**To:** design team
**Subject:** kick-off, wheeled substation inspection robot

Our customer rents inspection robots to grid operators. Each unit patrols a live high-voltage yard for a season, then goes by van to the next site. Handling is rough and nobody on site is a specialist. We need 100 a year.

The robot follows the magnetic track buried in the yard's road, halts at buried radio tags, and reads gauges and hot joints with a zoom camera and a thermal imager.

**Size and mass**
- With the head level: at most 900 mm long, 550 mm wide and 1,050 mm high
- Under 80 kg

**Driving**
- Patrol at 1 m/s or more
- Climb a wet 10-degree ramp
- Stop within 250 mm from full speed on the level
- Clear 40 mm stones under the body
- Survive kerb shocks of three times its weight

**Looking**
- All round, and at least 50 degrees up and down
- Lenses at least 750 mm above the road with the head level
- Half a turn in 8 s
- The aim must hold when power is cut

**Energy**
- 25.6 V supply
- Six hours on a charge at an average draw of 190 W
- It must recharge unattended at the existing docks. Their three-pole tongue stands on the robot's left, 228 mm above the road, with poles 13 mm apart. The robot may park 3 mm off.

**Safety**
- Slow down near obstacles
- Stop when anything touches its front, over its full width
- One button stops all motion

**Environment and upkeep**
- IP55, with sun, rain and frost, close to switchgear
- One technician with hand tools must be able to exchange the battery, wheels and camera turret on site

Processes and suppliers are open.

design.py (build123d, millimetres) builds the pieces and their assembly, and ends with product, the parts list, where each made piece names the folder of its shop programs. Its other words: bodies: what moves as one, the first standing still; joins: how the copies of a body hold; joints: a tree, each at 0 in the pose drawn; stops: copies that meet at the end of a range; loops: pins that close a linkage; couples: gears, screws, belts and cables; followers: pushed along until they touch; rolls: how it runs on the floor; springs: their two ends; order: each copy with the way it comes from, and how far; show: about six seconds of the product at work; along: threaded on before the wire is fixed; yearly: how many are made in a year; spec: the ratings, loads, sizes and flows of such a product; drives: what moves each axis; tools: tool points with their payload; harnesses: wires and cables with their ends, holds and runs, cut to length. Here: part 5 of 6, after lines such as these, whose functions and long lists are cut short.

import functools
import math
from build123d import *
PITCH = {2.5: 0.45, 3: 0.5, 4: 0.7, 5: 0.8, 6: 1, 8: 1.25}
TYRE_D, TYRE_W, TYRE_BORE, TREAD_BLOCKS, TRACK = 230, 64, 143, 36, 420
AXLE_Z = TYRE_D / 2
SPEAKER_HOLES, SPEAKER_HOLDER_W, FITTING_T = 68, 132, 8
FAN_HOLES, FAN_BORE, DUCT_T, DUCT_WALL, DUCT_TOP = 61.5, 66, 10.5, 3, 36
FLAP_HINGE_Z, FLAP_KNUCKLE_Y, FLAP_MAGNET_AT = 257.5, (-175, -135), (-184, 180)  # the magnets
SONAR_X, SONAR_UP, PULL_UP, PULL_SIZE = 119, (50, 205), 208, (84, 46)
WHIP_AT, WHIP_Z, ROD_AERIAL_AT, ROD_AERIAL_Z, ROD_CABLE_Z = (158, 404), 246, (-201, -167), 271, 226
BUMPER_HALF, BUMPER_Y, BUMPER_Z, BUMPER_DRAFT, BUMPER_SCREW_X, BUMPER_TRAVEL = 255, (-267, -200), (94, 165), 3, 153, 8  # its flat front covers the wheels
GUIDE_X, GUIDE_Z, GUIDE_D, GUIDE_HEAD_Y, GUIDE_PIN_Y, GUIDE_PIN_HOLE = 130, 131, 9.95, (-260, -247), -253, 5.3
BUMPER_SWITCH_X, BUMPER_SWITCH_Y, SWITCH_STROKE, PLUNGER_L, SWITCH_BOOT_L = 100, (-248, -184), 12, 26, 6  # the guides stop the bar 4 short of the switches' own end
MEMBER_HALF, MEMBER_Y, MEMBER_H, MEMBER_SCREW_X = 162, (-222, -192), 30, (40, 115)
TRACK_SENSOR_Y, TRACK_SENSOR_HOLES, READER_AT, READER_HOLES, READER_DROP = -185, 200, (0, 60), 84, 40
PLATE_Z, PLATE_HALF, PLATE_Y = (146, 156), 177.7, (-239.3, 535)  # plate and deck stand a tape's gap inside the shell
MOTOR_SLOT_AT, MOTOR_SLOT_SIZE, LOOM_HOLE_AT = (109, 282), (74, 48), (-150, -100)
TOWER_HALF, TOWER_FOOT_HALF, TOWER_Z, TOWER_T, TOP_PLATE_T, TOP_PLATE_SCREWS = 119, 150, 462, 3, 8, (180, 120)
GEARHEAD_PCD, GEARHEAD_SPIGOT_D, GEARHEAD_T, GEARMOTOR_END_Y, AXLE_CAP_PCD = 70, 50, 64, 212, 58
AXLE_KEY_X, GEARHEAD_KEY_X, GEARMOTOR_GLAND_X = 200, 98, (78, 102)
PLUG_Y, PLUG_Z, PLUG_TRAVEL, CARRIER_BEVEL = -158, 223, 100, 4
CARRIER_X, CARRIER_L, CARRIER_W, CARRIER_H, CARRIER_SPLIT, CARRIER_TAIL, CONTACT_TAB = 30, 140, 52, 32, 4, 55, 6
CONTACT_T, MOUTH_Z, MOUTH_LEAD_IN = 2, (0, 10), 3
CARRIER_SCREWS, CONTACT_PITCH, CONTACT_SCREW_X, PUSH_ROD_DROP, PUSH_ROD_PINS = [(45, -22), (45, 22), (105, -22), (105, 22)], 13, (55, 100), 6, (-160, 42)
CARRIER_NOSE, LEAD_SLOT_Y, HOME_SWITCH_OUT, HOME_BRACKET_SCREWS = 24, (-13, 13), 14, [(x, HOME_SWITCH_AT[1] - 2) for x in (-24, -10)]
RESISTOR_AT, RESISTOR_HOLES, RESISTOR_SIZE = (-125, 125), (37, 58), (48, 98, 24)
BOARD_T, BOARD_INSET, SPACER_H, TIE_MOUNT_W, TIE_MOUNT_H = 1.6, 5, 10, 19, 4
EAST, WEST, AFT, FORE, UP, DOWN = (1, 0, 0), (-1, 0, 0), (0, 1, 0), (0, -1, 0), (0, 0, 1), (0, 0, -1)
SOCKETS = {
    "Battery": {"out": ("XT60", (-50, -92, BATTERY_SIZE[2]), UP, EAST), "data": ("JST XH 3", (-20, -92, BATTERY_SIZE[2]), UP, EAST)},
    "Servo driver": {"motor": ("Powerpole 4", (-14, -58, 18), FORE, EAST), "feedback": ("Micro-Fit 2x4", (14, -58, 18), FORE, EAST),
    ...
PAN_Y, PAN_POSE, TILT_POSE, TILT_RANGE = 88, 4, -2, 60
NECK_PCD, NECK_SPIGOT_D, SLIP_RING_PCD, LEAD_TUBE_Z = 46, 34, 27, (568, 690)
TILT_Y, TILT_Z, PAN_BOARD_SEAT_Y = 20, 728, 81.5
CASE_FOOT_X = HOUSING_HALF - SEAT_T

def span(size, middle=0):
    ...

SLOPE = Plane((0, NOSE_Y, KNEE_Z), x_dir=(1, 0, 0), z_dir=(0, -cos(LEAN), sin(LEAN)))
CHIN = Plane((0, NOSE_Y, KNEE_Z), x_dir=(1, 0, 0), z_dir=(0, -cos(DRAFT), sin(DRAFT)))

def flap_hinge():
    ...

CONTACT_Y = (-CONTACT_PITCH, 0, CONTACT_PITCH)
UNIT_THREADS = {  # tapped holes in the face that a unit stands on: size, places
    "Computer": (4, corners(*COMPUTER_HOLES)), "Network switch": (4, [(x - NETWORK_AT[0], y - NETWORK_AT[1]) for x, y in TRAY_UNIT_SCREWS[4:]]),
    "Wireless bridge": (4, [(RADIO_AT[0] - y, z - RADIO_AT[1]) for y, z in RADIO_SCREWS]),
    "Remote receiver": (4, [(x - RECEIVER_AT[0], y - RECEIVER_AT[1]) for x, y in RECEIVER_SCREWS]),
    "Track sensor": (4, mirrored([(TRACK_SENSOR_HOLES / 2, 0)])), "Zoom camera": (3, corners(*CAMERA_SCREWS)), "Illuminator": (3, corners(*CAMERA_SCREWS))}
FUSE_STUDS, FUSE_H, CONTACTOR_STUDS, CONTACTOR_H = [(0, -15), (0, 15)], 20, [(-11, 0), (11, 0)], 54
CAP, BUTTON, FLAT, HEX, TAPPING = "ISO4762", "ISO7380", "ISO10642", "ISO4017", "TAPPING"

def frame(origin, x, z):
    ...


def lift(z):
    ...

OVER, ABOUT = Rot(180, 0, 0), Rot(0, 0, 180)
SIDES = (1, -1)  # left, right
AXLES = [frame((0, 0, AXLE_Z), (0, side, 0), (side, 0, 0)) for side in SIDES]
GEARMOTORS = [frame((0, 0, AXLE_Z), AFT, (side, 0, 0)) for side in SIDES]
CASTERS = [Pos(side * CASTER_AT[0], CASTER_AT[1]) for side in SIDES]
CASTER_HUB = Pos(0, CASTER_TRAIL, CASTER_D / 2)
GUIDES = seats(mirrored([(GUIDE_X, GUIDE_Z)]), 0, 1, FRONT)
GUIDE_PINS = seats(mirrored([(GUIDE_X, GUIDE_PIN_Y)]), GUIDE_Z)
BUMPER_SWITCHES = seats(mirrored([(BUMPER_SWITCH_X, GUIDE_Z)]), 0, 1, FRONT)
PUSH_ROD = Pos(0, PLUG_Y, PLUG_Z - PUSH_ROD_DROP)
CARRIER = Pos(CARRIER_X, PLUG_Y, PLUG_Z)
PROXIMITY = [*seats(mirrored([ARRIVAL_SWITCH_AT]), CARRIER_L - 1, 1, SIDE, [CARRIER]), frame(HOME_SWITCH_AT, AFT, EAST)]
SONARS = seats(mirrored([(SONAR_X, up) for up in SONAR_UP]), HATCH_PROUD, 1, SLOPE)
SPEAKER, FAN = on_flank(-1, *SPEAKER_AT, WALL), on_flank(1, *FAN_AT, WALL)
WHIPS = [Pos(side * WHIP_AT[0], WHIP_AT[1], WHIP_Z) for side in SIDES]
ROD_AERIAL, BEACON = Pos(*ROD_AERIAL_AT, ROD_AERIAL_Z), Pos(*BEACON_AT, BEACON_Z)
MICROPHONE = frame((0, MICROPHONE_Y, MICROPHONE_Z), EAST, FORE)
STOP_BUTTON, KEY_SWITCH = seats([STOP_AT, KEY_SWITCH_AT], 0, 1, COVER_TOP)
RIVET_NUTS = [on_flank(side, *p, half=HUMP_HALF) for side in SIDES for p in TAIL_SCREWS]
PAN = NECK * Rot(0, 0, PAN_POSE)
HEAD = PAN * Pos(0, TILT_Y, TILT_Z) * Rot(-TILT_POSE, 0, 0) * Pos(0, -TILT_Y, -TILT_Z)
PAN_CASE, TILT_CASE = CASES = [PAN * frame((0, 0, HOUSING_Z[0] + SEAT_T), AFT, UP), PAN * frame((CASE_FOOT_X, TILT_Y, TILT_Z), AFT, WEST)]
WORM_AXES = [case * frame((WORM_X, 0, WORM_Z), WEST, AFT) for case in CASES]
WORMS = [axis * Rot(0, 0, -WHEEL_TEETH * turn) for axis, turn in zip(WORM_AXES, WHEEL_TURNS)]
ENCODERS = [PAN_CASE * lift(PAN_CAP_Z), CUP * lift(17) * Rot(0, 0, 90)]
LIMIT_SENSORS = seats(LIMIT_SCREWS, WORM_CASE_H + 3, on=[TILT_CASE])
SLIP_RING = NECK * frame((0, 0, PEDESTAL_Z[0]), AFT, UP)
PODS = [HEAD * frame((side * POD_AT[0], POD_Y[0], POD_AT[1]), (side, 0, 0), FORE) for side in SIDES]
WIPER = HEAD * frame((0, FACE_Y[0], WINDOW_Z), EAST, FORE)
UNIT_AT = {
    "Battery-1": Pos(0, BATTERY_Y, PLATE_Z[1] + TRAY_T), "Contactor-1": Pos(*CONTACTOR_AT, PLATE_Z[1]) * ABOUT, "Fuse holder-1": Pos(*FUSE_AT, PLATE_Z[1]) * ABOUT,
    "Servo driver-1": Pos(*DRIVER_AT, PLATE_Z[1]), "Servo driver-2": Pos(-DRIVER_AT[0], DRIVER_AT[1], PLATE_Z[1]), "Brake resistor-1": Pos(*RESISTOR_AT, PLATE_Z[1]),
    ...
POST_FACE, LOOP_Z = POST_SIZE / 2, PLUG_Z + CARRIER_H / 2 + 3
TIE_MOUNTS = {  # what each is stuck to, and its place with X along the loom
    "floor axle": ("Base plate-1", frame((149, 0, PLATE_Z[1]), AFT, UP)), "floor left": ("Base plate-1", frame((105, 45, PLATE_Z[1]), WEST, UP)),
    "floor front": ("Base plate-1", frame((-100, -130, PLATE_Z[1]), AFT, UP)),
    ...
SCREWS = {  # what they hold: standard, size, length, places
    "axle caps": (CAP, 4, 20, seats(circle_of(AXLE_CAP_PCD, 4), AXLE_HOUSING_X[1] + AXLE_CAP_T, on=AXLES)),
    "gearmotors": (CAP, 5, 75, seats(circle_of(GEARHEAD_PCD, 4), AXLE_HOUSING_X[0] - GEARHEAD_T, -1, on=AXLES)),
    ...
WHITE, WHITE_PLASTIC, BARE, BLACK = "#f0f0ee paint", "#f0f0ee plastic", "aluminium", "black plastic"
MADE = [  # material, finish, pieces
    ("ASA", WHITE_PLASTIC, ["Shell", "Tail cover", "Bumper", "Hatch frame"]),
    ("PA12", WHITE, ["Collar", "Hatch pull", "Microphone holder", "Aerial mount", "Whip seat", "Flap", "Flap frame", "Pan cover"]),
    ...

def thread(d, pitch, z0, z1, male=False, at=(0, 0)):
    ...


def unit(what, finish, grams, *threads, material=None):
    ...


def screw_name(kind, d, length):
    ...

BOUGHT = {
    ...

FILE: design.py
    "Wiper blade": unit("wiper blade profile, EPDM, 64 long", "grey rubber", 3, material="rubber EPDM"),
    "Floor bush": unit("split cable grommet, bore 10, for a 20 hole", BLACK, 3, material="PA66"),
    "Head bush": unit("cable grommet, bore 9, for an 11 hole", BLACK, 1, material="PA66"),
    "Tie mount": unit("self-adhesive cable tie mount 19 x 19", BLACK, 1, material="PA66"),
}
for name, (m, places) in UNIT_THREADS.items():
    BOUGHT[name]["threads"] = [thread(m, PITCH[m], 0, 8, at=p) for p in places]
PIECES = {name: {"folder": name.lower().replace(" ", "_").replace("-", "_"), "material": material, "finish": finish} for material, finish, names in MADE for name in names}
PIECES |= BOUGHT | {screw_name(kind, d, length): {"bought": f"{kind} {'' if kind == TAPPING else 'M'}{d}x{length}", "finish": "stainless steel"} for kind, d, length,
                    _ in SCREWS.values()}


# ---------------------------------------------------------------- names of copies
def each(name, *numbers):
    """each("Pin", 3) is Pin-1 to Pin-3, and each("Pin", 2, 3) is Pin-2 to Pin-3."""
    return [f"{name}-{k}" for k in range(numbers[0] if numbers[1:] else 1, numbers[-1] + 1)]


def nth(k, *names):
    return [f"{name}-{k}" for name in names]


def screws_of(group, share=0, shares=1):
    """The copies of a group of screws, or of one of its equal shares, with their places."""
    size, places = SCREWS[group][:3], SCREWS[group][3]
    before = sum(len(SCREWS[other][3]) for other in list(SCREWS)[:list(SCREWS).index(group)] if SCREWS[other][:3] == size)
    count = len(places) // shares
    return {f"{screw_name(*size)}-{before + k + 1}": places[k] for k in range(share * count, (share + 1) * count)}


def all_screws(*groups):
    return [name for group in groups for name in screws_of(group)]


def tie_mount(name):
    return f"Tie mount-{list(TIE_MOUNTS).index(name) + 1}"


def mounts_on(*hosts):
    return {tie_mount(name): place for name, (host, place) in TIE_MOUNTS.items() if host in hosts}


def point(place, *at):
    return [round(v, 3) for v in (place * Pos(*at)).position]


def way(place, direction=UP):
    return [round(v, 5) + 0.0 for v in (place * Pos(*direction)).position - place.position]


# ---------------------------------------------------------------- bodies, joins and joints
HANDS, WORM_DRIVES = {1: "left", 2: "right"}, {1: "Pan", 2: "Tilt"}
BODIES = {"chassis": []}
for k, hand in HANDS.items():
    BODIES[f"{hand} wheel"] = [*nth(k, "Axle", "Wheel key", "Gearhead key", "Gearmotor output", "Wheel hub", "Axle washer", "Axle nut", "Rim", "Rim flange", "Tyre"),
                               *each("Axle bearing inner", 2 * k - 1, 2 * k), *screws_of("rim flanges", k - 1, 2), *screws_of("wheels", k - 1, 2)]
    BODIES[f"{hand} fork"] = [f"Caster fork-{k}", *each("Caster cap", 2 * k - 1, 2 * k)]
    BODIES[f"{hand} caster"] = [f"Caster wheel-{k}"]
    BODIES[f"guide {k}"] = nth(k, "Bumper guide", "Guide clip", "Guide pin")
    BODIES[f"plunger {k}"] = [f"Bumper switch plunger-{k}"]
for k, axis in WORM_DRIVES.items():
    BODIES[f"{axis.lower()} worm"] = [*nth(k, "Worm", "Worm set screw"), f"{axis} stepper shaft-1", *each("Worm bearing inner", 2 * k - 1, 2 * k)]
BODIES |= {
    "bumper": ["Bumper-1", "Bumper bar-1", *each("Clinch nut M5", 9, 10), *all_screws("bumper")],
    "plug": [*nth(1, "Push rod", "Carrier pin", "Carrier body", "Carrier lid"), *each("Contact", 3), *each("Proximity switch", 2), *each("Proximity switch nut", 2),
             *all_screws("contacts", "carrier", "home target")],
    "flap": ["Flap-1", "Flap magnet-1"],
    "pan": [*nth(1, "Pan housing", "Pan gasket", "Pan cover", "Pan-tilt board", "Slip ring rotor", "Lead tube", "Tube bracket", "Pan cap", "Bearing cup", "Limit plate"),
            *each("Worm case", 2), *nth(1, "Pan stepper", "Tilt stepper"), *each("Worm shim", 2), *each("Motor plate", 2), *each("Spigot O-ring", 3), *each("Encoder", 2),
            *each("Limit sensor", 2), *each("Shaft seal", 3), *each("Worm bearing outer", 4), *each("Taper bearing outer", 4), *each("Board spacer", 5, 8),
            *all_screws("cases", "steppers", "motor plates", "pan cap", "limit plate", "limit sensors", "encoders", "tube bracket", "pan-tilt board", "pan-tilt spacers",
                        "pan cover")],
    "head": [*nth(1, "Tilt shaft", "Tilt hub", "Tilt hub key", "Limit cam", "Cam set screw", "Bridge", "Head base", "Head bush", "Chin", "Face plate", "Back plate", "Head cover",
                  "Sun shield", "Window panel", "Window",
                  "Wiper motor", "Camera plate", "Zoom camera", "Illuminator", "Heater", "Head board", "Thermal imager", "Germanium window", "Spot lamp", "Lamp window",
                  "Head base seal", "Wiper O-ring", "Shaft grommet", "Shaft plug"),
             *nth(2, "Worm wheel", "Worm wheel key", "Encoder rotor", "Slotted nut"), *each("Taper bearing inner", 3, 4),
             *mounts_on("Head cover-1", "Camera plate-1", "Face plate-1"),
             *(copy for name in ("Side arm", "Bridge shim", "Arm cover", "Head seal", "Head lamp", "Pod", "Pod bezel", "Bezel O-ring") for copy in each(name, 2)),
             *all_screws("arms", "bridge", "arm covers", "head base", "chin", "wiper motor", "cameras", "heater", "camera plate", "head board", "pod bezels", "pods", "hood",
                         "back plate")],
    "wiper": [*nth(1, "Wiper shaft", "Wiper arm", "Wiper set screw", "Wiper spring", "Wiper rail", "Wiper blade"), *all_screws("wiper spring")],
}


def joined(how, host, *guests):
    return [[guest, host, how] for guest in guests]


JOINS = [
    *joined("glue", "Shell-1", "Hatch frame-1"),  # two-part polyurethane adhesive, which fills the 0.5 by which the two formed faces stray
    *joined("glue", "Shell-1", *nth(1, "Microphone holder", "Aerial mount", "Flap frame", "Fan duct"), *each("Whip seat", 2)),  # two-part polyurethane adhesive, on bare, primed PA12
    *joined("crimp", "Shell-1", *each("Rivet nut", 4)), *joined("glue", "Microphone holder-1", "Microphone-1"),
    *joined("glue", "Base plate-1", "Floor bush-1", *each("Cable membrane", 2)), *joined("glue", "Head base-1", "Head bush-1"),
    *joined("glue", "Hatch frame-1", "Hatch gasket-1"),  # by its acrylic adhesive backing
    *joined("glue", "Hatch-1", "Hatch pull-1"),  # elastic polyurethane adhesive under the flange, on primed faces
    *joined("press", "Sensor case-1", *each("Clinch nut M5", 4)), *joined("press", "Deck-1", *each("Clinch nut M5", 5, 8), *each("Clinch nut M4", 4)),
    *joined("press", "Bumper bar-1", *each("Clinch nut M5", 9, 10)), *joined("press", "Battery tray-1", *each("Clinch nut M5", 11, 14)),
    *joined("crimp", "Hatch frame-1", *each("Hatch standoff", 4)),
    *joined("press", "Speaker holder-1", *each("Insert", 2)), *joined("press", "Fan duct-1", *each("Fan insert", 4)),  # knurled, and melted in with a hot tip
    *joined("glue", "Flap frame-1", "Flap pin-1"), *joined("press", "Cross member-1", *each("Guide bush", 2)), *joined("press", "Push rod-1", "Carrier pin-1"),
    *joined("press", "Push rod case-1", "Lug bush-1"),
    *joined("glue", "Lead tube-1", "Slip ring rotor-1"),
    *([tie_mount(name), host, "glue"] for name, (host, _) in TIE_MOUNTS.items()),  # each tie mount by its own acrylic adhesive pad
    *joined("press", "Worm case-1", "Taper bearing outer-1", "Shaft seal-1"), *joined("press", "Pan cap-1", "Taper bearing outer-2"),
    *joined("press", "Worm case-2", "Taper bearing outer-3", "Shaft seal-2"), *joined("press", "Bearing cup-1", "Taper bearing outer-4", "Shaft seal-3"),
    *joined("press", "Tilt shaft-1", "Shaft grommet-1", "Shaft plug-1"),
    *joined("glue", "Tilt shaft-1", "Encoder rotor-2", "Tilt hub key-1"),  # retaining compound, which also seals the keyway
    *joined("glue", "Face plate-1", "Window panel-1", "Head seal-1", *each("Head lamp", 2)), *joined("glue", "Window panel-1", "Window-1"),
    *joined("glue", "Back plate-1", "Head seal-2"),
    *joined("glue", "Pod bezel-1", "Germanium window-1"), *joined("glue", "Pod bezel-2", "Lamp window-1"),
    *joined("weld", "Wiper spring-1", "Wiper rail-1"), *joined("glue", "Wiper rail-1", "Wiper blade-1"),  # two spot welds
    *joined("glue", "Head base-1", "Face plate-1"), *joined("glue", "Sun shield-1", "Head cover-1", *each("Pod", 2)),  # screwed, and bedded in polyurethane sealant
    *joined("glue", "Head base-1", "Head base seal-1"), *joined("glue", "Pan housing-1", "Pan gasket-1"), *joined("glue", "Red ring-1", "Riser seal-1"),
    *joined("glue", "Shell-1", "Coaming-1", "Cover front seal-1", "Ring gasket-1"),  # by their acrylic adhesive backing
    *joined("glue", "Speaker holder-1", "Shell-1", "Speaker-1"),  # screwed, and bedded all round in polyurethane sealant
    *joined("glue", "Base plate-1", "Nose seal-1", "Stern seal-1", *each("Flank seal", 2), *each("Corner seal", 4), *each("Shell pad", 4)),
    *joined("glue", "Deck-1", *each("Shell pad", 5, 8)),
    *joined("glue", "Tail cover-1", "Cover seam seal-1", *each("Outlet mat", 2)), *joined("press", "Filter holder-1", "Inlet mat-1"), *joined("rests", "Fan duct-1", "Filter holder-1"),
    *joined("glue", "Flap-1", "Flap magnet-1"), *joined("glue", "Flap frame-1", "Flap magnet-2", "Flap seal-1"),
]
for k in HANDS:
    pair = (2 * k - 1, 2 * k)
    JOINS += [*joined("press", f"Axle-{k}", *each("Axle bearing inner", *pair)), *joined("press", f"Axle cap-{k}", f"Axle seal-{k}"), *joined("glue", f"Wheel well-{k}", f"Well seal-{k}"),
              *joined("press", f"Worm-{k}", *each("Worm bearing inner", *pair)), *joined("glue", f"Worm wheel-{k}", f"Worm wheel key-{k}"),
              *joined("press", f"Bumper guide-{k}", f"Guide pin-{k}"), *joined("glue", f"Battery strap-{k}", f"Strap pad-{k}"),
              *joined("glue", f"Rim-{k}", f"Tyre-{k}"),  # pushed up the rim's lead-in on wet polyurethane adhesive, which stays in the knurl
              *joined("press", f"Caster fork-{k}", *each("Caster cap", *pair))]  # the caster comes with its caps clipped on


def hinge(name, on, moves, place, **more):
    return {"name": name, "type": "hinge", "on": on, "moves": moves, "at": point(place), "axis": way(place), **more}

JOINTS = [
    *(hinge(f"{hand} wheel", "chassis", f"{hand} wheel", frame((SIDES[k - 1] * TRACK / 2, 0, AXLE_Z), AFT, EAST)) for k, hand in HANDS.items()),
    *(hinge(f"{hand} swivel", "chassis", f"{hand} fork", CASTERS[k - 1] * lift(PLATE_Z[0] - 15)) for k, hand in HANDS.items()),
    *(hinge(f"{hand} caster", f"{hand} fork", f"{hand} caster", CASTERS[k - 1] * CASTER_HUB * Rot(0, 90, 0)) for k, hand in HANDS.items()),
    hinge("pan", "chassis", "pan", PAN_CASE), hinge("pan worm", "pan", "pan worm", WORM_AXES[0]),
    hinge("tilt", "pan", "head", TILT_CASE * lift(CASE_FOOT_X), range=[-TILT_RANGE - TILT_POSE, TILT_RANGE - TILT_POSE]), hinge("tilt worm", "pan", "tilt worm", WORM_AXES[1]),
    hinge("wiper", "head", "wiper", WIPER * OVER, range=[0, 175]),
    {"name": "plug", "type": "slide", "on": "chassis", "moves": "plug", "at": point(PUSH_ROD), "axis": EAST, "range": [0, PLUG_TRAVEL]},
    hinge("flap", "chassis", "flap", frame((flap_hinge()[0], sum(FLAP_KNUCKLE_Y) / 2, FLAP_HINGE_Z), EAST, FORE), range=[0, 85]),
    *({"name": f"bumper {k}", "type": "slide", "on": "chassis", "moves": f"guide {k}", "at": point(place, 0, 0, MEMBER_Y[0]), "axis": AFT, "range": [0, BUMPER_TRAVEL]}
      for k, place in enumerate(GUIDES, 1)),
    hinge("bumper swing", "guide 1", "bumper", GUIDE_PINS[0], range=[round(math.degrees(side * BUMPER_TRAVEL / (2 * GUIDE_X)), 2) for side in (-1, 1)]),
    *({"name": f"plunger {k}", "type": "slide", "on": "chassis", "moves": f"plunger {k}", "at": point(place, 0, 0, MEMBER_Y[0]), "axis": AFT, "range": [0, BUMPER_TRAVEL]}
      for k, place in enumerate(BUMPER_SWITCHES, 1)),
]


# ---------------------------------------------------------------- order of assembly
def put(names, source=None, travel=60):
    names = [names] if isinstance(names, str) else list(names)
    return {"put": names, "from": list(source), "travel": travel} if source else {"put": names}


def bring(name, place, *moves):
    """Straight moves in a frame, from the copy's seat outward."""
    return {"put": [name] if isinstance(name, str) else name, "path": [way(place, move) for move in moves]}


def fasten(group, *share):
    """One step for each direction in which a group's screws go in."""
    steps = {}
    for name, place in screws_of(group, *share).items():
        steps.setdefault(tuple(way(place)), []).append(name)
    return [put(names, source, SCREWS[group][2] + 1) for source, names in steps.items()]


def stick_mounts(*hosts):
    return [put(name, way(place), 6) for name, place in mounts_on(*hosts).items()]


def group(name, *steps):
    return {"group": name, "steps": list(steps)}


def rings(name, k):
    return [f"{name} bearing inner-{k}", f"{name} bearing outer-{k}"]


def wheel_drive(k):
    out, inward = way(AXLES[k - 1]), way(AXLES[k - 1], DOWN)
    return [group(f"axle {k}", put(f"Axle-{k}"), put(rings("Axle", 2 * k - 1), inward, 80), put(rings("Axle", 2 * k), out, 80),
                  put(nth(k, "Wheel key", "Gearhead key"), way(AXLES[k - 1], EAST), 30)),
            group(f"drive {k}", put(f"Axle housing-{k}"), put(f"@axle {k}", out, 120), put(f"Axle cap-{k}", out), *fasten("axle caps", k - 1, 2), put(f"Axle seal-{k}", out),
                  put(f"Wheel hub-{k}", out),
                  put(f"Axle washer-{k}", out, 30), put(f"Axle nut-{k}", out, 30), put(nth(k, "Gearmotor", "Gearmotor output"), inward), *fasten("gearmotors", k - 1, 2)),
            put(f"@drive {k}", DOWN), put([*nth(k, "Caster plate", "Caster fork", "Caster wheel"), *each("Caster cap", 2 * k - 1, 2 * k)], DOWN)]


def wheel(k):
    out, inward = way(AXLES[k - 1]), way(AXLES[k - 1], DOWN)
    return [group(f"wheel {k}", put(f"Rim-{k}"), put(f"Tyre-{k}", inward, 80), put(f"Rim flange-{k}", inward, 10), *fasten("rim flanges", k - 1, 2)),
            put(f"@wheel {k}", out, 90), *fasten("wheels", k - 1, 2)]


def worm_set(k, *closing):
    """Cup and seal are pressed into the bare case on the bench, with the cone between them."""
    case, back, ahead, motor = CASES[k - 1], way(WORM_AXES[k - 1]), way(WORM_AXES[k - 1], DOWN), f"{WORM_DRIVES[k]} stepper"
    return [group(f"motor {k}", put(nth(1, motor, f"{motor} shaft")), put(f"Motor plate-{k}", ahead, 30), *fasten("steppers", k - 1, 2)),
            group(f"worm {k}", put(f"Worm-{k}"), put(rings("Worm", 2 * k - 1), ahead, 15), put(rings("Worm", 2 * k), back, 15), put(f"@motor {k}", back, 30),
                  put(f"Worm set screw-{k}", way(WORMS[k - 1], EAST), 25)),
            group(f"worm wheel {k}", put(f"Worm wheel-{k}"), put(f"Worm wheel key-{k}", way(case), 25)),
            group(f"worm set {k}", put(f"Worm case-{k}"), put(rings("Taper", 2 * k - 1), way(case, DOWN), 25), put(f"Shaft seal-{k}", way(case, DOWN), 10),
                  put(f"Spigot O-ring-{k}", way(case, DOWN), 10), put(f"Worm shim-{k}", back, 70), put(f"@worm {k}", back, 70), *fasten("motor plates", k - 1, 2),
                  bring(f"@worm wheel {k}", case, (-2.45, 0, 0), (0, 0, 40)), *closing)]


def pod(k, device, window):
    ahead = way(PODS[k - 1])
    return [group(f"bezel {k}", put(f"Pod bezel-{k}"), put([window, f"Bezel O-ring-{k}"], way(PODS[k - 1], DOWN), 10)),
            group(f"pod {k}", put(f"Pod-{k}"), put(device, ahead), put(f"@bezel {k}", ahead, 10), *fasten("pod bezels", k - 1, 2))]


HEAD_UP, HEAD_DOWN, HEAD_FORE, HEAD_AFT, HEAD_LEFT, HEAD_RIGHT = (way(HEAD, d) for d in (UP, DOWN, FORE, AFT, EAST, WEST))
OUT_OF_HATCH, INTO_HATCH = way(SLOPE.location), way(SLOPE.location, DOWN)
CHASSIS_ORDER = [
    put("Base plate-1"), put(each("Deck post", 4), UP), *fasten("posts"), *stick_mounts("Base plate-1", *each("Deck post", 4)), put("Push rod support-1", UP),
    *fasten("push rod support"),
    *wheel_drive(1), *wheel_drive(2), *fasten("axle housings"),
    put("Wheel well-1", UP), put("Wheel well-2", UP), *fasten("wheel wells"), put(each("Cable membrane", 2), DOWN, 10), put("Floor bush-1", UP, 20),
    *(bring(name, Pos(), (0, 0, -12.5), (40 if k % 4 > 1 else -40, 0, 0)) for k, name in enumerate(screws_of("casters"))),
    put(each("Well seal", 2), UP, 120), put(each("Corner seal", 4), DOWN, 15), put("Nose seal-1", FORE, 80), put("Stern seal-1", AFT, 180), put("Flank seal-1", EAST, 15),
    put("Flank seal-2", WEST, 15), put(each("Shell pad", 2), EAST, 15), put(each("Shell pad", 3, 4), WEST, 15),
    group("bumper bar", put("Bumper bar-1"), put(each("Clinch nut M5", 9, 10), AFT, 25)),
    group("cross member", put("Cross member-1"), put(each("Guide bush", 2), FORE, 30), *(put(nth(k, "Bumper switch", "Bumper switch plunger"), FORE) for k in HANDS),
          put(each("Bumper switch nut", 2), AFT, 15), put(each("Bumper spring", 2), FORE, 30), put(each("Bumper guide", 2), FORE, 70), put(each("Guide clip", 2), DOWN, 25),
          put("@bumper bar", FORE, 30), put(each("Guide pin", 2), DOWN, 30)),
    put("@cross member", DOWN), *fasten("cross member"),
    group("track sensor", put("Sensor case-1"), put(each("Clinch nut M5", 4), DOWN, 10), put("Track sensor-1", UP, 100), *fasten("track sensor")),
    put("@track sensor", DOWN), *fasten("sensor case"), put(each("Reader spacer", 4), DOWN, 20), put("Tag reader-1", DOWN), *fasten("tag reader"),
    group("battery tray", put("Battery tray-1"), put(each("Clinch nut M5", 11, 14), DOWN, 10), *stick_mounts("Battery tray-1")),
    put([*each("Servo driver", 2), *nth(1, "Converter 12 V", "Converter 5 V", "Contactor", "Fuse holder", "Brake resistor")], UP), *fasten("power units"),
    put("@battery tray", UP, 150), put(each("Battery bar", 2), UP), *fasten("battery bars"), put(each("Drain plug", 2), DOWN, 12),
    put(each("Board stud", 4), UP), put("Power board-1", UP), *fasten("power board"),
    group("deck", put("Deck-1"), put(each("Clinch nut M4", 4), DOWN, 10), put(each("Clinch nut M5", 5, 6), WEST, 10), put(each("Clinch nut M5", 7, 8), EAST, 10),
          put(each("Shell pad", 5, 6), EAST, 10), put(each("Shell pad", 7, 8), WEST, 10),
          put(each("Tray mount", 4), UP, 20), put("Remote receiver-1", UP, 20), *fasten("receiver"), *stick_mounts("Deck-1")),
    group("electronics", put("Electronics tray-1"), put(["Computer-1", "Network switch-1"], UP), *fasten("tray units"),
          put(each("Board spacer", 4), UP), *fasten("motion spacers"), put("Motion board-1", UP), *fasten("motion board"), *stick_mounts("Electronics tray-1")),
    group("tower", put("Tower-1"), put("Top plate-1", UP), *fasten("top plate"), put("Riser-1", UP), *fasten("riser"), put("Wireless bridge-1", DOWN, 130), *fasten("bridge radio"),
          *stick_mounts("Tower-1")),
    put("@deck", UP), put("@electronics", UP), *fasten("tray"), put("@tower", UP, 100), *fasten("tower"),
    group("contacts", put("Carrier lid-1"), put(each("Contact", 3), DOWN, 10), *fasten("contacts")),
    group("plug", put("Carrier body-1"), bring(each("Proximity switch", 2), CARRIER, (-30, 0, 0), (0, 0, -20)),
          bring(each("Proximity switch nut", 2), CARRIER, (-12, 0, 0), (0, 0, -20)), put("@contacts", UP, 20), *fasten("carrier"), put(["Push rod case-1", "Push rod-1"], WEST, 40),
          put("Lug bush-1", UP, 25), put("Carrier pin-1", DOWN, 25), *fasten("home target")),
    put("Home bracket-1", UP), *fasten("home bracket"), put("Home switch-1", EAST, 30), put("Proximity switch nut-3", EAST, 20), put(each("Plug damper", 2), UP),
    put("Plug guide-1", UP),
    bring("@plug", Pos(), (0, 0, 35), (0, -150, 0)), *fasten("push rod"), put("Plug guide-2", UP), *fasten("plug guide"),
]
SHELL_ORDER = [
    group("hatch frame", put("Hatch frame-1"), put(each("Hatch standoff", 2), OUT_OF_HATCH, 12), put(each("Hatch standoff", 3, 4), way(CHIN.location), 12)),
    group("flap leaf", put("Flap-1"), put("Flap magnet-1", way(FAN, DOWN), 10)),
    group("flap", put("Flap frame-1"), put(["Flap magnet-2", "Flap seal-1"], way(FAN), 10), put("@flap leaf", EAST, 20), put("Flap pin-1", FORE, 80)),
    group("speaker", put("Speaker holder-1"), put(each("Insert", 2), way(SPEAKER), 10), put("Speaker-1", way(SPEAKER, DOWN), 10), *fasten("speaker")),
    group("fan", put("Fan duct-1"), put(each("Fan insert", 4), way(FAN, DOWN), 10), put("Fan-1", way(FAN, DOWN), 10), put("Finger guard-1", way(FAN, DOWN), 10), *fasten("fan")),
    group("rod aerial", put("Aerial mount-1"), bring("Aerial jack-1", Pos(), (0, 0, -13), (40, 0, 0)), put("Rod aerial nut-1", UP, 15), put("Rod aerial-1", UP, 20)),
    group("shell", put("Shell-1"), put("@hatch frame", INTO_HATCH, 20), put("Hatch gasket-1", OUT_OF_HATCH, 20), put("@flap", WEST, 20), put("@fan", WEST, 20),
          put("@speaker", EAST, 20), *fasten("speaker holder"),
          put("@rod aerial", WEST, 20), put("Microphone holder-1", FORE), put("Microphone-1", FORE), put(["Beacon base-1", "Beacon dome-1"], UP), put("Panel nut-1", DOWN, 30),
          put("Cover front seal-1", UP, 150),
          put(each("Whip seat", 2), UP, 20), *(put(nth(k, "Whip base", "Whip"), UP, 30) for k in HANDS), put(each("Whip nut", 2), DOWN, 20),
          put(each("Rivet nut", 2), way(RIVET_NUTS[0]), 11), put(each("Rivet nut", 3, 4), way(RIVET_NUTS[2]), 11), put("Coaming-1", UP), put("Ring gasket-1", UP, 10),
          put("Red ring-1", UP), put("Riser seal-1", UP, 10), put("Collar-1", UP), *fasten("collar"), *stick_mounts("Shell-1")),
    put("@shell", UP, 450), *fasten("skirt"), *fasten("flanks"), put("Bumper-1", FORE, 80), *fasten("bumper"), *wheel(1), *wheel(2),
]
PAN_TILT_ORDER = [
    *worm_set(1, put("Pan cap-1", UP, 30), *fasten("pan cap"), put(rings("Taper", 2), UP, 30), put(["Encoder-1", "Encoder rotor-1"], UP, 20), *fasten("encoders", 0, 2)),
    *worm_set(2, put("Limit plate-1", HEAD_RIGHT, 20), *fasten("limit plate"), put(each("Limit sensor", 2), HEAD_RIGHT, 20), *fasten("limit sensors"),
              put("Limit cam-1", HEAD_RIGHT, 30)),
    group("bearing cup", put("Bearing cup-1"), put(rings("Taper", 4), HEAD_RIGHT, 25), put("Shaft seal-3", HEAD_RIGHT, 10), put("Spigot O-ring-3", HEAD_RIGHT, 10),
          put(["Encoder-2", "Encoder rotor-2"], HEAD_LEFT, 20), *fasten("encoders", 1, 2)),
    group("pan-tilt board", put("Pan-tilt board-1"), put(each("Board spacer", 5, 8), way(PAN, AFT), 10), *fasten("pan-tilt board")),
    group("slip ring", put(["Slip ring-1", "Slip ring rotor-1"]), put("Lead tube-1", UP, 15)),
    group("pedestal", put("Pedestal-1"), put("Pan shaft-1", UP), *fasten("pan shaft"), put("@slip ring", DOWN, 130), *fasten("slip ring")),
    group("tilt shaft", put("Tilt shaft-1"), put("Shaft grommet-1", HEAD_LEFT, 25), put("Shaft plug-1", HEAD_RIGHT, 15)),
    group("pan-tilt", put("Pan housing-1"), bring("@pan-tilt board", PAN, (0, -150, 0)), *fasten("pan-tilt spacers"),
          bring("@worm set 2", PAN, (-7.5, 0, 0), (0, -140, 0)), *fasten("cases", 1, 3), bring("@worm set 1", PAN, (0, 0, 8), (0, -14, 0), (0, 0, 10), (0, -120, 0)),
          *fasten("cases", 0, 3), bring("@bearing cup", PAN, (16, 0, 0), (0, -120, 0)), *fasten("cases", 2, 3),
          put("@pedestal", DOWN, 100), bring("Slotted nut-1", PAN, (0, 0, 18), (0, -90, 0)), bring("Tube bracket-1", PAN, (0, 0, 6), (0, -90, 0)), *fasten("tube bracket"),
          put("@tilt shaft", HEAD_LEFT, 200), put("Cam set screw-1", HEAD_FORE, 20), put("Tilt hub-1", HEAD_RIGHT), put("Tilt hub key-1", HEAD_RIGHT, 30),
          put("Slotted nut-2", HEAD_RIGHT, 20), put("Side arm-1", HEAD_LEFT, 30), put("Side arm-2", HEAD_RIGHT, 30), *fasten("arms"),
          put("Bridge-1", HEAD_UP, 20), put(each("Bridge shim", 2), HEAD_UP, 20), *fasten("bridge")),
]
HEAD_ORDER = [
    group("blade", put("Wiper spring-1"), put("Wiper rail-1", HEAD_AFT, 10), put("Wiper blade-1", HEAD_AFT, 10)),
    group("wiper", put("Wiper arm-1"), put("@blade", HEAD_FORE, 10), *fasten("wiper spring")),
    group("face", put("Face plate-1"), put("Window panel-1", HEAD_FORE, 10), put("Window-1", HEAD_FORE, 10), put(each("Head lamp", 2), HEAD_FORE, 40),
          put("Head seal-1", HEAD_AFT, 30),
          put("Wiper O-ring-1", HEAD_AFT, 10), put(["Wiper motor-1", "Wiper shaft-1"], HEAD_AFT, 40), *fasten("wiper motor"), put("@wiper", HEAD_FORE, 20),
          put("Wiper set screw-1", HEAD_LEFT, 10), *stick_mounts("Face plate-1")),
    group("optics", put("Camera plate-1"), put(nth(1, "Zoom camera", "Illuminator", "Heater"), HEAD_UP, 20), *fasten("cameras"), *fasten("heater"),
          *stick_mounts("Camera plate-1")),
    group("head", put("Head base-1"), put(["Head bush-1", "Head base seal-1"], HEAD_UP, 20), put("@face", HEAD_FORE), put("Chin-1", HEAD_DOWN, 20), *fasten("chin")),
    *pod(1, "Thermal imager-1", "Germanium window-1"), *pod(2, "Spot lamp-1", "Lamp window-1"),
    group("hood", put("Sun shield-1"), put("Head cover-1", HEAD_DOWN, 140), put("@pod 1", HEAD_LEFT, 20), put("@pod 2", HEAD_RIGHT, 20), *fasten("pods"),
          *stick_mounts("Head cover-1")),
    group("back", put("Back plate-1"), put("Head seal-2", HEAD_FORE, 10)),
    group("turret", put("@pan-tilt"), put("@head", HEAD_UP, 30), *fasten("head base"), bring("@optics", HEAD, (0, 8, 0), (0, 20, 6), (0, 0, 130)), *fasten("camera plate"),
          put("Head board-1", HEAD_UP, 20), *fasten("head board"), put("@hood", HEAD_UP, 150), *fasten("hood"), put("@back", HEAD_AFT, 30), *fasten("back plate"),
          put("Arm cover-1", HEAD_LEFT, 20), put("Arm cover-2", HEAD_RIGHT, 20), *fasten("arm covers"),
          put("Pan gasket-1", way(PAN, FORE)), put("Pan cover-1", way(PAN, FORE)), *fasten("pan cover")),
    put(each("Pedestal stud", 4), UP, 20), put("@turret", UP, 100), *(bring(f"Pedestal nut-{k + 1}", Rot(0, 0, 45 + 90 * k), (0, 0, 10), (100, 0, 0)) for k in range(4)),
]
CLOSING_ORDER = [
    group("filter", put("Filter holder-1"), put("Inlet mat-1", way(FAN), 10)), bring("@filter", FAN, (0, 77, 0), (0, 0, -45), (-30, -45, 0), (-200, 0, 0)),
    group("hatch", put("Hatch-1"), put("Hatch pull-1", OUT_OF_HATCH, 30), *stick_mounts("Hatch-1"), put(each("Ultrasonic sensor", 4), OUT_OF_HATCH, 30),
          put(each("Sensor nut", 4), INTO_HATCH, 30)),
    put("@hatch", OUT_OF_HATCH), *fasten("hatch"),
    put("Battery-1", UP, 240), *(step for k in HANDS for step in (group(f"strap {k}", put(f"Battery strap-{k}"), put(f"Strap pad-{k}", DOWN, 40)), put(f"@strap {k}", UP, 100))),
    *fasten("straps"),
    group("tail cover", put("Tail cover-1"), put("Outlet mat-1", WEST, 20), put("Outlet mat-2", EAST, 20), put("Cover seam seal-1", DOWN, 80),
          put(["Stop button-1", "Key switch-1"], way(STOP_BUTTON)), put(each("Panel nut", 2, 3), way(STOP_BUTTON, DOWN), 45)),
    bring("@tail cover", Pos(), (0, 6, 0), (0, 0, 150)), *fasten("tail cover"),
]


# ---------------------------------------------------------------- connectors of the boards
BUS, LAN = "BUS_A BUS_B", "TX_P TX_N RX_P RX_N"
LINK_RAILS, LINK_SIGNALS, PHASES = "+24V GND +12V GND +5V GND VAUX", f"{BUS} ENABLE STOP_A STOP_B V_SENSE DOCKED", "{0}_A1 {0}_A2 {0}_B1 {0}_B2"
TRUNK_RAILS, SCREENED_LAN = "+24V GND VAUX", f"{LAN} GND"
LINK, TRUNK = f"{LINK_RAILS} {LINK_SIGNALS}", f"{TRUNK_RAILS} {BUS}"
RING_LAN = len(TRUNK.split()) + 1  # on both sides of the slip ring, the trunk takes the circuits from 1 on, and the Ethernet those from this one on
CONTROL = f"GND {BUS} ENABLE STOP_A STOP_B"
HEADERS = {  # what each serves: plug, x, y, turn, nets from pin 1 on
    "Power board": {
        "battery": ("XT60", 33.6, -48, 180, "GND VBAT"), "contactor": ("XT60", 0.4, -48, 0, "VMOT VBAT"), "coil": ("JST VH 2", -32, -46, 0, "HOLD COIL"),
        "drive 1": ("XT60-F", -54.5, -28, 0, "GND VMOT_1"), "drive 2": ("XT60-F", 54.5, -28, 180, "GND VMOT_2"),
        "control 1": ("JST XH 6", -60, 7, 90, CONTROL), "control 2": ("JST XH 6", 60, 7, 90, CONTROL), "gauge": ("JST XH 3", 60, 30, 90, f"GND {BUS}"),
        "12 V": ("JST VH 4", -42, 47, 0, "VCONV GND +12V GND"), "5 V": ("JST VH 4", 42, 47, 0, "VCONV GND +5V GND"),
        "stern": ("JST VH 6", 2, 30, 0, "VKEY_IN VKEY +24V STOP_A VAUX_IN VAUX"), "link": ("Micro-Fit 2x7", 37.5, 22, 0, LINK), "charge": ("JST VH 3", 36, -3, 0, "CHARGE GND PILOT"),
        "brake resistor": ("XT30", 49.5, 3, 0, "VMOT_3 DUMP")},
    "Motion board": {
        "link": ("Micro-Fit 2x7", 60, 23.5, 90, LINK), "hatch": ("JST PH 12", -5, -39, 0, " ".join(f"+5V GND SONAR_{k}" for k in (1, 2, 3, 4))),
        "floor": ("JST XH 12", -44, -38, 0, f"+12V GND {BUS} +12V GND {BUS} STOP_FUSED STOP_M STOP_M STOP_B"),
        "push rod": ("JST XH 4", 22, -38, 0, "ROD_1 ROD_2 HOME_FEED HOME"), "plug": ("JST PH 4", 46, -39, 0, "ARRIVED_1_FEED ARRIVED_1 ARRIVED_2_FEED ARRIVED_2"),
        "fan": ("JST XH 2", 68, -24, 90, "+24V FAN"), "beacon": ("JST PH 2", 68, -10, 90, "+24V BEACON"), "speaker": ("JST XH 2", -68, 2, 90, "SPK_P SPK_N"),
        "microphone": ("JST PH 2", -68, -16, 90, "MIC GND"),
        "computer supply": ("JST VH 2", -56, 36, 0, "+12V GND"), "computer": ("JST XH 6", -32, 38, 0, "TXD RXD GND LINE_OUT LINE_IN GND"),
        "slip ring": ("JST XH 5", -8, 38, 0, TRUNK), "switch supply": ("JST VH 2", 18, 36, 0, "+12V GND"), "bridge supply": ("JST VH 2", 36, 36, 0, "+12V GND"),
        "receiver": ("JST XH 4", -68, 20, 90, f"+12V GND {BUS}")},
    "Pan-tilt board": {  # sockets that take the same plug have the same pin-out
        "slip ring": ("JST PH 6", 30, 8, 0, TRUNK + " -"), "head": ("JST PH 7", -3, 8, 0, TRUNK + " - -"),
        "pan": ("JST XH 4", -26, -27, 0, PHASES.format("PAN")), "tilt": ("JST PH 5", 24, -10, 0, PHASES.format("TILT") + " -"),
        "pan encoder": ("JST PH 4", -3, -10, 0, "+5V GND ENC_A ENC_B"), "tilt encoder": ("JST PH 4", -19, -3, 0, "+5V GND ENC_A ENC_B"),
        "limits": ("JST GH 4", 24, 27, 0, "LIMIT_1_FEED LIMIT_1 LIMIT_2_FEED LIMIT_2"),
        "ring lan": ("JST GH 5", 19, 8, 90, SCREENED_LAN), "head lan": ("JST GH 5", 11.5, 8, 90, SCREENED_LAN)},
    "Head board": {
        "trunk": ("JST PH 5", 56, 2, 90, TRUNK), "camera": ("JST XH 4", 40, 2, 90, "+12V GND - -"), "thermal": ("JST PH 4", 42, -28, 0, "+5V GND CORE_TX CORE_RX"),
        "lamp 1": ("JST PH 2", 22, -28, 0, "+24V LAMPS"), "wiper": ("JST PH 3", 0, -28, 0, "+5V_WIPER GND WIPER"), "lamp 2": ("JST PH 2", -14, -28, 0, "+24V LAMPS"),
        "illuminator": ("JST XH 2", -26, -28, 0, "+24V INFRARED"), "heater": ("JST VH 2", -44, -26, 0, "+24V HEATER"), "spot": ("JST XH 3", -58, 0, 90, "+24V SPOT -")},
}


def header_ref(board, name):
    return f"J{list(HEADERS[board]).index(name) + 1}"


# ---------------------------------------------------------------- wiring
# Wires are sealed into grommets and membranes with silicone.
# Battery 25.6 V, 23 A fuse -> VBAT. VBAT -> contactor -> VMOT -> 15 A fuse for each servo driver, which feeds its motor, encoder and brake.
# A motor takes 10.7 A at its rated torque and 25 A for 2 s, through 45 A contacts and 2.5 mm2 silicone cores (23 A without end).
# Each fuse is smaller than the silicone wire behind it bears: 23 A on AWG12 (38 A), 15 A on AWG14 (29 A), 10 A on AWG16 (21 A).
# The battery reports charge, current and temperature on the RS-485 bus, and shuts its own charge path when told to, or when it is full (28.4 V), hot or frozen.
# VMOT -> 10 A fuse -> brake resistor -> chopper, on at 29.4 V and off at 28.8. It takes up to 260 W; the hardest stop gives 215 W, and a descent of 15 degrees 145 W.
# VBAT -> 10 A fuse -> key switch -> 5 A fuse -> converters: +12V 5 A (computer, switch, bridge, receiver, floor sensors), +5V 2 A (ultrasonic sensors).
# Key switch -> 3 A fuse -> +24V, which feeds no drive: motion board (proximity switches, beacon, fan, sound), slip ring, pan-tilt board (encoders, limits),
# head board (cameras, lamps, heater). The head board reads the thermal imager's temperatures, and sets its spots and emissivity, over a UART.
# Key switch -> 3 A fuse -> stop button, second contact -> VAUX: the push rod's bridge, and through the slip ring the four stepper bridges and the wiper's regulator.
# The slip ring carries 2 A at most: the steppers are off at rest, and heater and spot lamp pause while they run. One stud of the power board bonds GND to the frame.
# Stop button, first contact: +24V -> STOP_A, wired to both drivers' quick-stop inputs, which latch until reset, and to the contactor's coil. A second later the contactor drops
# and the brakes fall in; V_SENSE reads VMOT back, and finds a welded contactor. Pan, tilt, plug and wiper lose VAUX at once, and the worms hold the head.
# ENABLE, for the drivers and the contactor, is switched from +24V on the motion board.
# Bumper: STOP_A -> 0.25 A fuse -> both switches -> STOP_B, wired to both drivers' forward-limit inputs. They brake at once and bar forward travel only, so the robot can back off.
# A silent bus stops the drivers too. Near an obstacle the robot creeps at 0.1 m/s: 1.5 to open the switch, 0.5 for the input and 1.4 to brake take 3.4 of the bumper's 8.
# Pictures: thermal imager -> 75 ohm coax -> zoom camera -> screened 100 ohm pairs -> slip ring -> Cat5e -> switch. Two sockets side by side on the pan-tilt board couple
# the pairs and earth their screens.
# Charge: contacts -> 10 A fuse -> ideal diode -> VBAT. In a frozen battery, the built-in heater takes 3.6 A of it before the cells take any.
SIGNAL_COLOURS = "white brown green yellow grey pink blue violet".split()


def colour(net, k):
    if net[0] == "+" or net[:4] in ("VBAT", "VMOT", "VCON", "VKEY", "CHAR"):
        return "red"
    return {"GND": "black", "VAUX": "orange"}.get(net[:4], SIGNAL_COLOURS[k % 8])


def header(board, name, **more):
    return {"board": f"{board} board-1", "ref": header_ref(f"{board} board", name), **more}


def nets_of(board, name):
    return HEADERS[f"{board} board"][name][4]


def lead(copy, place, at, out, by="lead", **more):
    return {"on": copy, "by": by, "at": point(place, *at), "out": way(place, out), **more}


def socket(copy, port, **more):
    plug, at, out, row = next(ports for name, ports in SOCKETS.items() if copy.startswith(name))[port]
    return lead(copy, UNIT_AT[copy], at, out, plug, row=way(UNIT_AT[copy], row), **more)


def ring(copy, at, height, out):
    return lead(copy, UNIT_AT[copy], (*at, height), out, "ring M5", row=UP)


def ties(bundle_d, *names):
    return {name: hold(TIE_MOUNTS[name][1], (0, 0, TIE_MOUNT_H + bundle_d / 2), EAST, tie=tie_mount(name)) for name in names}


def hold(place, at, along, **more):
    return {"at": point(place, *at), "along": way(place, along), **more}


def wires(nets, start, end, size, amps=0.05):
    """Wires from neighbouring pins to neighbouring pins; `start` and `end` name the first of them."""
    pin = lambda first, k: f"{first.split('.')[0]}.{int(first.split('.')[1]) + k}"
    return [[net, pin(start, k), pin(end, k), f"{size} {colour(net, k)}", amps] for k, net in enumerate(nets.split()) if net != "-"]


def cable(kind, d, start, end, nets="", amps=0.05, first=1, pins=range(1, 9)):
    """Its cores run from neighbouring pins, `first` onward, to `pins`."""
    cores = [[net, str(first + k), str(pin), colour(net, k), amps] for k, (net, pin) in enumerate(zip(nets.split(), pins))]
    return {"kind": kind, "d": d, "from": start, "to": end, **({"cores": cores} if cores else {"amps": amps})}


def twisted(*via, **more):
    return {"via": list(via), "cover": "twisted", **more}


def harness(name, after, ends, runs, wires=(), cables=(), holds=None):
    return {"name": name, "after": after, "ends": ends, "holds": holds or {}, "runs": runs, "wires": list(wires), "cables": list(cables)}


def jumper(after, board, name, far_end, size, amps, *run, holds=None):
    """A harness that takes each pin of a board's connector to the same pin of one other end."""
    return harness(f"{board} board to {name}", after, {"board": header(board, name), "unit": far_end}, [twisted("board", *run, "unit")],
                   wires(nets_of(board, name), "board.1", "unit.1", size, amps), holds=holds)


def patch(name, after, start, end, kind, d, *run, nets="", amps=0.05, holds=None):
    return harness(name, after, {"a": start, "b": end}, [["a", *run, "b"]], cables=[cable(kind, d, "a", "b", nets, amps)], holds=holds)


def trunk(start, end, amps):
    return wires(TRUNK_RAILS, f"{start}.1", f"{end}.1", "AWG24 PTFE", amps) + wires(BUS, f"{start}.4", f"{end}.4", "AWG28 PTFE")


WORLD, COAX, PATCH_CORD = Pos(), ("RG178 coax", 1.8), ("Cat6 slim patch cable", 3.6)
LAN_CABLE, VIDEO_COAX, SWITCH_LEAD = ("2x2x0.05 screened robot cable, twisted pairs of 100 ohm", 2.6), ("75 ohm coax", 1.8), ("2x0.14 PUR cable", 3.5)
POWER_HARNESSES = [
    harness("Battery", "@deck", {"battery": socket("Battery-1", "out", keyed="the other gender", after="Battery-1"), "board": header("Power", "battery", keyed="the other gender"),
                                 "fuse in": ring("Fuse holder-1", FUSE_STUDS[0], FUSE_H, EAST), "fuse out": ring("Fuse holder-1", FUSE_STUDS[1], FUSE_H, EAST)},
            [{"via": ["battery", 145, [-62, 255, 345], [-74, 244, 300], "deck battery", 160, "fuse in"], "cover": "braid"},  # sleeved as far as the fuse
             ["deck battery", 145, "board"], ["board", 100, "fuse out"]],
            [*wires("GND", "battery.1", "board.1", "AWG12 silicone", 20), *wires("+BAT", "battery.2", "fuse in.1", "AWG12 silicone", 20),
             *wires("VBAT", "fuse out.1", "board.2", "AWG12 silicone", 20)], holds=ties(10, "deck battery")),
    jumper("@electronics", "Power", "gauge", socket("Battery-1", "data", after="Battery-1"), "AWG24", 0.05, 165, "gauge riser", 109, "deck gauge", 125, [-17, 244, 300], [-19, 258, 335],
           holds=ties(3, "gauge riser", "deck gauge")),
    harness("Contactor", "Power board-1", {"board": header("Power", "contactor"),
                                           **{name: ring("Contactor-1", at, CONTACTOR_H, AFT) for name, at in zip(("out", "in"), CONTACTOR_STUDS)}},
            [["board", 85, "out"], ["board", 70, "in"]], wires("VMOT", "board.1", "out.1", "AWG12 silicone", 16) + wires("VBAT", "board.2", "in.1", "AWG12 silicone", 16)),
    jumper("Power board-1", "Power", "coil", socket("Contactor-1", "coil"), "AWG22", 0.15, 45),
    jumper("Power board-1", "Power", "brake resistor", lead("Brake resistor-1", UNIT_AT["Brake resistor-1"], (0, -RESISTOR_SIZE[1] / 2, 12), FORE), "AWG16 silicone", 9, 145),
    *(jumper("Power board-1", "Power", rail, socket(f"Converter {rail}-1", "io"), "AWG18", amps, 70) for rail, amps in (("12 V", 4), ("5 V", 1))),
]
for k, hand in HANDS.items():
    glands = [lead(f"Gearmotor-{k}", GEARMOTORS[k - 1], (GEARMOTOR_END_Y, 0, x), EAST) for x in GEARMOTOR_GLAND_X[::SIDES[k - 1]]]
    POWER_HARNESSES += [
        jumper("Power board-1", "Power", f"drive {k}", socket(f"Servo driver-{k}", "supply"), "AWG14 silicone", 10.7, 145, f"drive post {k}", 122, f"drive tray {k}", 100,
               holds=ties(7.3, f"drive post {k}", f"drive tray {k}")),
        jumper("Power board-1", "Power", f"control {k}", socket(f"Servo driver-{k}", "control"), "AWG24", 0.05, 190, f"control post {k}", 152, f"control tray {k}", 115,
               holds=ties(4.2, f"control post {k}", f"control tray {k}")),
        patch(f"Motor, {hand}", "Power board-1", glands[0], socket(f"Servo driver-{k}", "motor", fitted_in_place=True), "4x2.5 silicone cable", 9.6, 145,
              nets=f"U_{k} V_{k} W_{k} FRAME", amps=10.7),
        patch(f"Encoder and brake, {hand}", "Power board-1", glands[1], socket(f"Servo driver-{k}", "feedback"), "8x0.14 screened cable", 5.4, 150,
              nets=" ".join(f"{net}_{k}" for net in ("+ENC", "ENC_0V", "TRACK_A", "TRACK_B", "INDEX", "SECTOR", "+BRAKE", "BRAKE_0V")), amps=0.3)]

CHASSIS_HARNESSES = [
    harness("Link", "@tower", {"power": header("Power", "link"), "motion": header("Motion", "link")},
            [{"via": ["power", 155, "link riser", 114, "deck middle", 220, [32, -132, 315], [48, -95, 372], "motion"], "cover": "braid"}],
            wires(LINK_RAILS, "power.1", "motion.1", "AWG20", 3) + wires(LINK_SIGNALS, "power.8", "motion.8", "AWG24"),
            holds=ties(7.8, "link riser", "deck middle")),
    harness("Charging plug", "Plug guide-2",
            {"power": header("Power", "charge"), "motion": header("Motion", "plug"),
             **{f"contact {k}": lead(f"Contact-{k}", CARRIER, (-CONTACT_TAB, y, CARRIER_SPLIT + CONTACT_T / 2), WEST, "solder") for k, y in enumerate(CONTACT_Y, 1)},
             **{f"switch {k}": lead(f"Proximity switch-{k}", PROXIMITY[k - 1], (0, 0, -30), DOWN) for k in HANDS}},
            [["contact 1", 60, "tail"], ["contact 2", 50, "tail"], ["contact 3", 48, "tail"], ["switch 1", 96, "slot 1", 88, "tail"], ["switch 2", 96, "slot 2", 80, "tail"],
             {"via": ["tail", 245, [-45, -109, LOOP_Z], [40, -82, LOOP_Z], "loop"], "cover": "braid"},
             ["loop", 135, [150, -84, 258], [85, -78, 280], "deck left", 115, [70, -128, 294], [60, -126, 324], "motion"],
             ["loop", 74, "front post side", 75, "floor axle", 75, "floor left", 205, [60, 52, 215], [0, 72, 225], "power"]],
            [*wires("CHARGE", "contact 1.1", "power.1", "AWG16 silicone", 8), *wires("PILOT", "contact 2.1", "power.3", "AWG22 silicone"),
             *wires("GND", "contact 3.1", "power.2", "AWG16 silicone", 8),
             *(wire for k in HANDS for wire in wires(f"ARRIVED_{k}_FEED ARRIVED_{k}", f"switch {k}.1", f"motion.{2 * k - 1}", "AWG26 silicone"))],
            holds={"tail": hold(CARRIER, (8 - CARRIER_TAIL, CARRIER_W / 2 - 4, CARRIER_H / 2 + 3.3), EAST, tie="Carrier lid-1"), **ties(6.6, "loop"), **ties(2.7, "deck left"),
                   **{f"slot {k}": hold(CARRIER, (15, y, 1.8 - PUSH_ROD_DROP), EAST, by="tape", on="Carrier body-1") for k, y in enumerate(LEAD_SLOT_Y, 1)},
                   **ties(5.4, "front post side", "floor axle", "floor left")}),
    harness("Push rod", "Plug guide-2", {"board": header("Motion", "push rod"), "rod": lead("Push rod case-1", PUSH_ROD, (PUSH_ROD_PINS[0] + 30, 52, 0), AFT),
                                         "home": lead("Home switch-1", PROXIMITY[2], (0, 0, -30), DOWN)},
            [["home", 140, "floor front", 120, [-100, -97, 205], "fork"], ["rod", 65, [-118, -93, 226], "fork", 66, "deck right", 150, [-68, -127, 294], [-40, -128, 325], "board"]],
            wires("ROD_1 ROD_2", "rod.1", "board.1", "AWG22", 1) + wires("HOME_FEED HOME", "home.1", "board.3", "AWG26"),
            holds={**ties(2, "floor front"), "fork": hold(WORLD, (-100, -72, 245), UP), **ties(3.2, "deck right")}),
    harness("Floor", "@electronics", {"board": header("Motion", "floor", fitted_in_place=True), "track": lead("Track sensor-1", UNIT_AT["Track sensor-1"], (-55, 5, 20), UP),
                                      "reader": lead("Tag reader-1", UNIT_AT["Tag reader-1"], (-20, -READER_HOLES / 2 - 7, -14), FORE),
                                      **{f"switch {k}": lead(f"Bumper switch-{k}", place, (0, 0, BUMPER_SWITCH_Y[1] + SWITCH_BOOT_L), UP) for k, place in enumerate(BUMPER_SWITCHES, 1)}},
            [["switch 2", 104, "belly left", 90, "belly front"], ["switch 1", 80, "belly front"], twisted("track", 100, "belly front", 125, "fork"),
             twisted("reader", 85, "belly rear", 145, "fork", 165, [-152, -97, 215], "deck corner", 165, [-115, -128, 305], [-70, -120, 345], "board")],
            [*wires(f"+12V GND {BUS}", "track.1", "board.1", "AWG22", 0.1), *wires(f"+12V GND {BUS}", "reader.1", "board.5", "AWG22", 0.2)],
            [cable(*SWITCH_LEAD, "switch 1", "board", "STOP_FUSED STOP_M", pins=(9, 10)), cable(*SWITCH_LEAD, "switch 2", "board", "STOP_M STOP_B", pins=(11, 12))],
            holds={**ties(3.5, "belly left"), **ties(7, "belly front"), **ties(3.8, "belly rear"), "fork": hold(WORLD, (*LOOM_HOLE_AT, PLATE_Z[0] - 6), UP),
                   **ties(8, "deck corner")}),
    jumper("@electronics", "Motion", "computer supply", socket("Computer-1", "supply"), "AWG20", 1.7, 110),
    jumper("@electronics", "Motion", "computer", socket("Computer-1", "io"), "AWG26", 0.05, 110),
    jumper("@electronics", "Motion", "switch supply", socket("Network switch-1", "supply"), "AWG22", 0.2, 85, "tray", 140, holds=ties(3.1, "tray")),
    jumper("@electronics", "Motion", "receiver", socket("Remote receiver-1", "io", keyed="labelled sleeve"), "AWG22", 0.05, 120),
    jumper("@tower", "Motion", "bridge supply", socket("Wireless bridge-1", "supply"), "AWG22", 0.5, 140),
    patch("Computer network", "@electronics", socket("Computer-1", "lan"), socket("Network switch-1", "1"), *PATCH_CORD, 120),
    patch("Bridge network", "@tower", socket("Wireless bridge-1", "lan"), socket("Network switch-1", "3"), *PATCH_CORD, 150),
]

SHELL_HARNESSES = [
    harness("Stern", "@electronics", {"board": header("Power", "stern"), "key": lead("Key switch-1", KEY_SWITCH, (0, 0, -38), DOWN, "spade 4.8", pitch=10, row=EAST),
                                      **{f"stop {k}": lead("Stop button-1", STOP_BUTTON, (0, y, -38), DOWN, "spade 4.8", pitch=10, row=EAST) for k, y in enumerate(span(10), 1)}},
            [twisted("board", 160, "stern riser", 106, "deck stern", 215, [70, 240, 250], [40, 245, 290], "fork"), ["fork", 70, "key"], ["fork", 70, "stop 1"], ["fork", 72, "stop 2"]],
            wires("VKEY_IN VKEY", "board.1", "key.1", "AWG16 silicone", 5) + wires("+24V STOP_A", "board.3", "stop 1.1", "AWG20", 0.15)
            + wires("VAUX_IN VAUX", "board.5", "stop 2.1", "AWG20", 2),
            holds={**ties(6.5, "stern riser", "deck stern"), "fork": hold(WORLD, (32, 262, 338), AFT)}),  # the loop ahead of the battery lets the tail cover be lifted and unplugged
    jumper("@shell", "Motion", "speaker", lead("Speaker-1", SPEAKER, (22, 0, -FITTING_T - 25), EAST), "AWG24", 0.6, 170, [-TOWER_HALF, 15, 356]),
    jumper("@shell", "Motion", "fan", lead("Fan-1", FAN, (0, 35, -DUCT_T - 10), AFT), "AWG24", 0.1, 140),
    jumper("@shell", "Motion", "beacon", lead("Beacon base-1", BEACON, (0, 0, -26), DOWN), "AWG24", 0.05, 170),
    patch("Microphone", "@shell", header("Motion", "microphone"), lead("Microphone-1", MICROPHONE, (0, 0, -34), DOWN), "2x0.14 screened cable", 4, 200, nets="MIC GND", amps=0.01),
    patch("Rod aerial", "@shell", lead("Aerial jack-1", ROD_AERIAL, (0, 0, -9), DOWN), socket("Remote receiver-1", "aerial"), *COAX,
          150, [-183, ROD_AERIAL_AT[1], ROD_CABLE_Z], [-165, -165, 255]),
    patch("Left whip", "@shell", lead("Whip base-1", WHIPS[0], (0, 0, -22), DOWN), socket("Wireless bridge-1", "a"), *COAX,
          195, [150, 365, 210], [112, 345, 255], "hump left", 150, [108, 225, 325], holds=ties(1.8, "hump left")),
    patch("Right whip", "@shell", lead("Whip base-2", WHIPS[1], (0, 0, -22), DOWN), socket("Wireless bridge-1", "b"), *COAX,
          195, [-150, 365, 210], [-112, 345, 255], "hump right", 245, [-100, 222, 335], "back wall", 105, holds=ties(1.8, "hump right", "back wall")),
    harness("Hatch", "Sensor nut-4", {"board": header("Motion", "hatch", after="@hatch"),
                                      **{f"sonar {k}": lead(f"Ultrasonic sensor-{k}", place, (0, 0, -24), DOWN) for k, place in enumerate(SONARS, 1)}},
            [*([f"sonar {k}", 120, ("hatch left", "hatch right")[k % 2]] for k in (1, 2, 3, 4)), ["hatch left", 70, "fork"], ["hatch right", 70, "fork", 140, "board"]],
            [wire for k in (1, 2, 3, 4) for wire in wires(f"+5V GND SONAR_{k}", f"sonar {k}.1", f"board.{3 * k - 2}", "AWG26", 0.02)],
            holds={**ties(2.9, "hatch left", "hatch right"), "fork": hold(SLOPE.location, (0, sum(SONAR_UP) / 2, -25), DOWN)}),
]
PAN_HARNESSES = [
    harness("Slip ring stator", "@turret", {"ring": lead("Slip ring-1", SLIP_RING, (0, 0, -30), DOWN), "board": header("Motion", "slip ring"),
                                              "switch": socket("Network switch-1", "2")},
            [twisted("ring", 120, "tower", 145, "board"), ["tower", 220, [60, 15, 375], "switch"]],
            trunk("ring", "board", 2), [cable("Cat5e cable, two pairs", 3.2, "ring", "switch", LAN, first=RING_LAN, pins=(1, 2, 3, 6))], ties(4.6, "tower")),  # 100BASE-TX pin order
    harness("Slip ring rotor", "Tube bracket-1", {"ring": lead("Slip ring rotor-1", SLIP_RING, (0, 0, 10), UP), "board": header("Pan-tilt", "slip ring", fitted_in_place=True),
                                                  "lan": header("Pan-tilt", "ring lan", fitted_in_place=True)},
            [twisted("ring", 140, point(PAN, 0, 0, LEAD_TUBE_Z[1] - 4), "fork"), twisted("fork", 45, "board"), ["fork", 43, "lan"]],
            trunk("ring", "board", 2), [cable(*LAN_CABLE, "ring", "lan", SCREENED_LAN, first=RING_LAN)], {"fork": hold(PAN, (-4, 22, 705), AFT)}),  # the screen ends in the rotor
    jumper("@bearing cup", "Pan-tilt", "pan", lead("Pan stepper-1", PAN, (-62, 28, 655), UP), "AWG24", 1.2, 50),
    jumper("@bearing cup", "Pan-tilt", "tilt", lead("Tilt stepper-1", PAN, (28, 60, 648), WEST), "AWG24", 1.5, 65),
    jumper("@bearing cup", "Pan-tilt", "pan encoder", lead("Encoder-1", ENCODERS[0] * Rot(0, 0, 45), (26, 0, 6), EAST), "AWG28", 0.1, 55),
    jumper("@bearing cup", "Pan-tilt", "tilt encoder", lead("Encoder-2", PAN, (-50, TILT_Y, TILT_Z - 26), DOWN), "AWG28", 0.1, 50),
    harness("Tilt limits", "@bearing cup", {"board": header("Pan-tilt", "limits"),
                                            **{f"sensor {k}": lead(f"Limit sensor-{k}", place, (0, 5, 3), AFT) for k, place in enumerate(LIMIT_SENSORS, 1)}},
            [["sensor 1", 110, point(PAN, 21, 20, 686), point(PAN, 12, 53, 695), "board"], ["sensor 2", 55, point(PAN, 18, 56, 700), "board"]],
            [wire for k in HANDS for wire in wires(f"LIMIT_{k}_FEED LIMIT_{k}", f"sensor {k}.1", f"board.{2 * k - 1}", "AWG28")]),
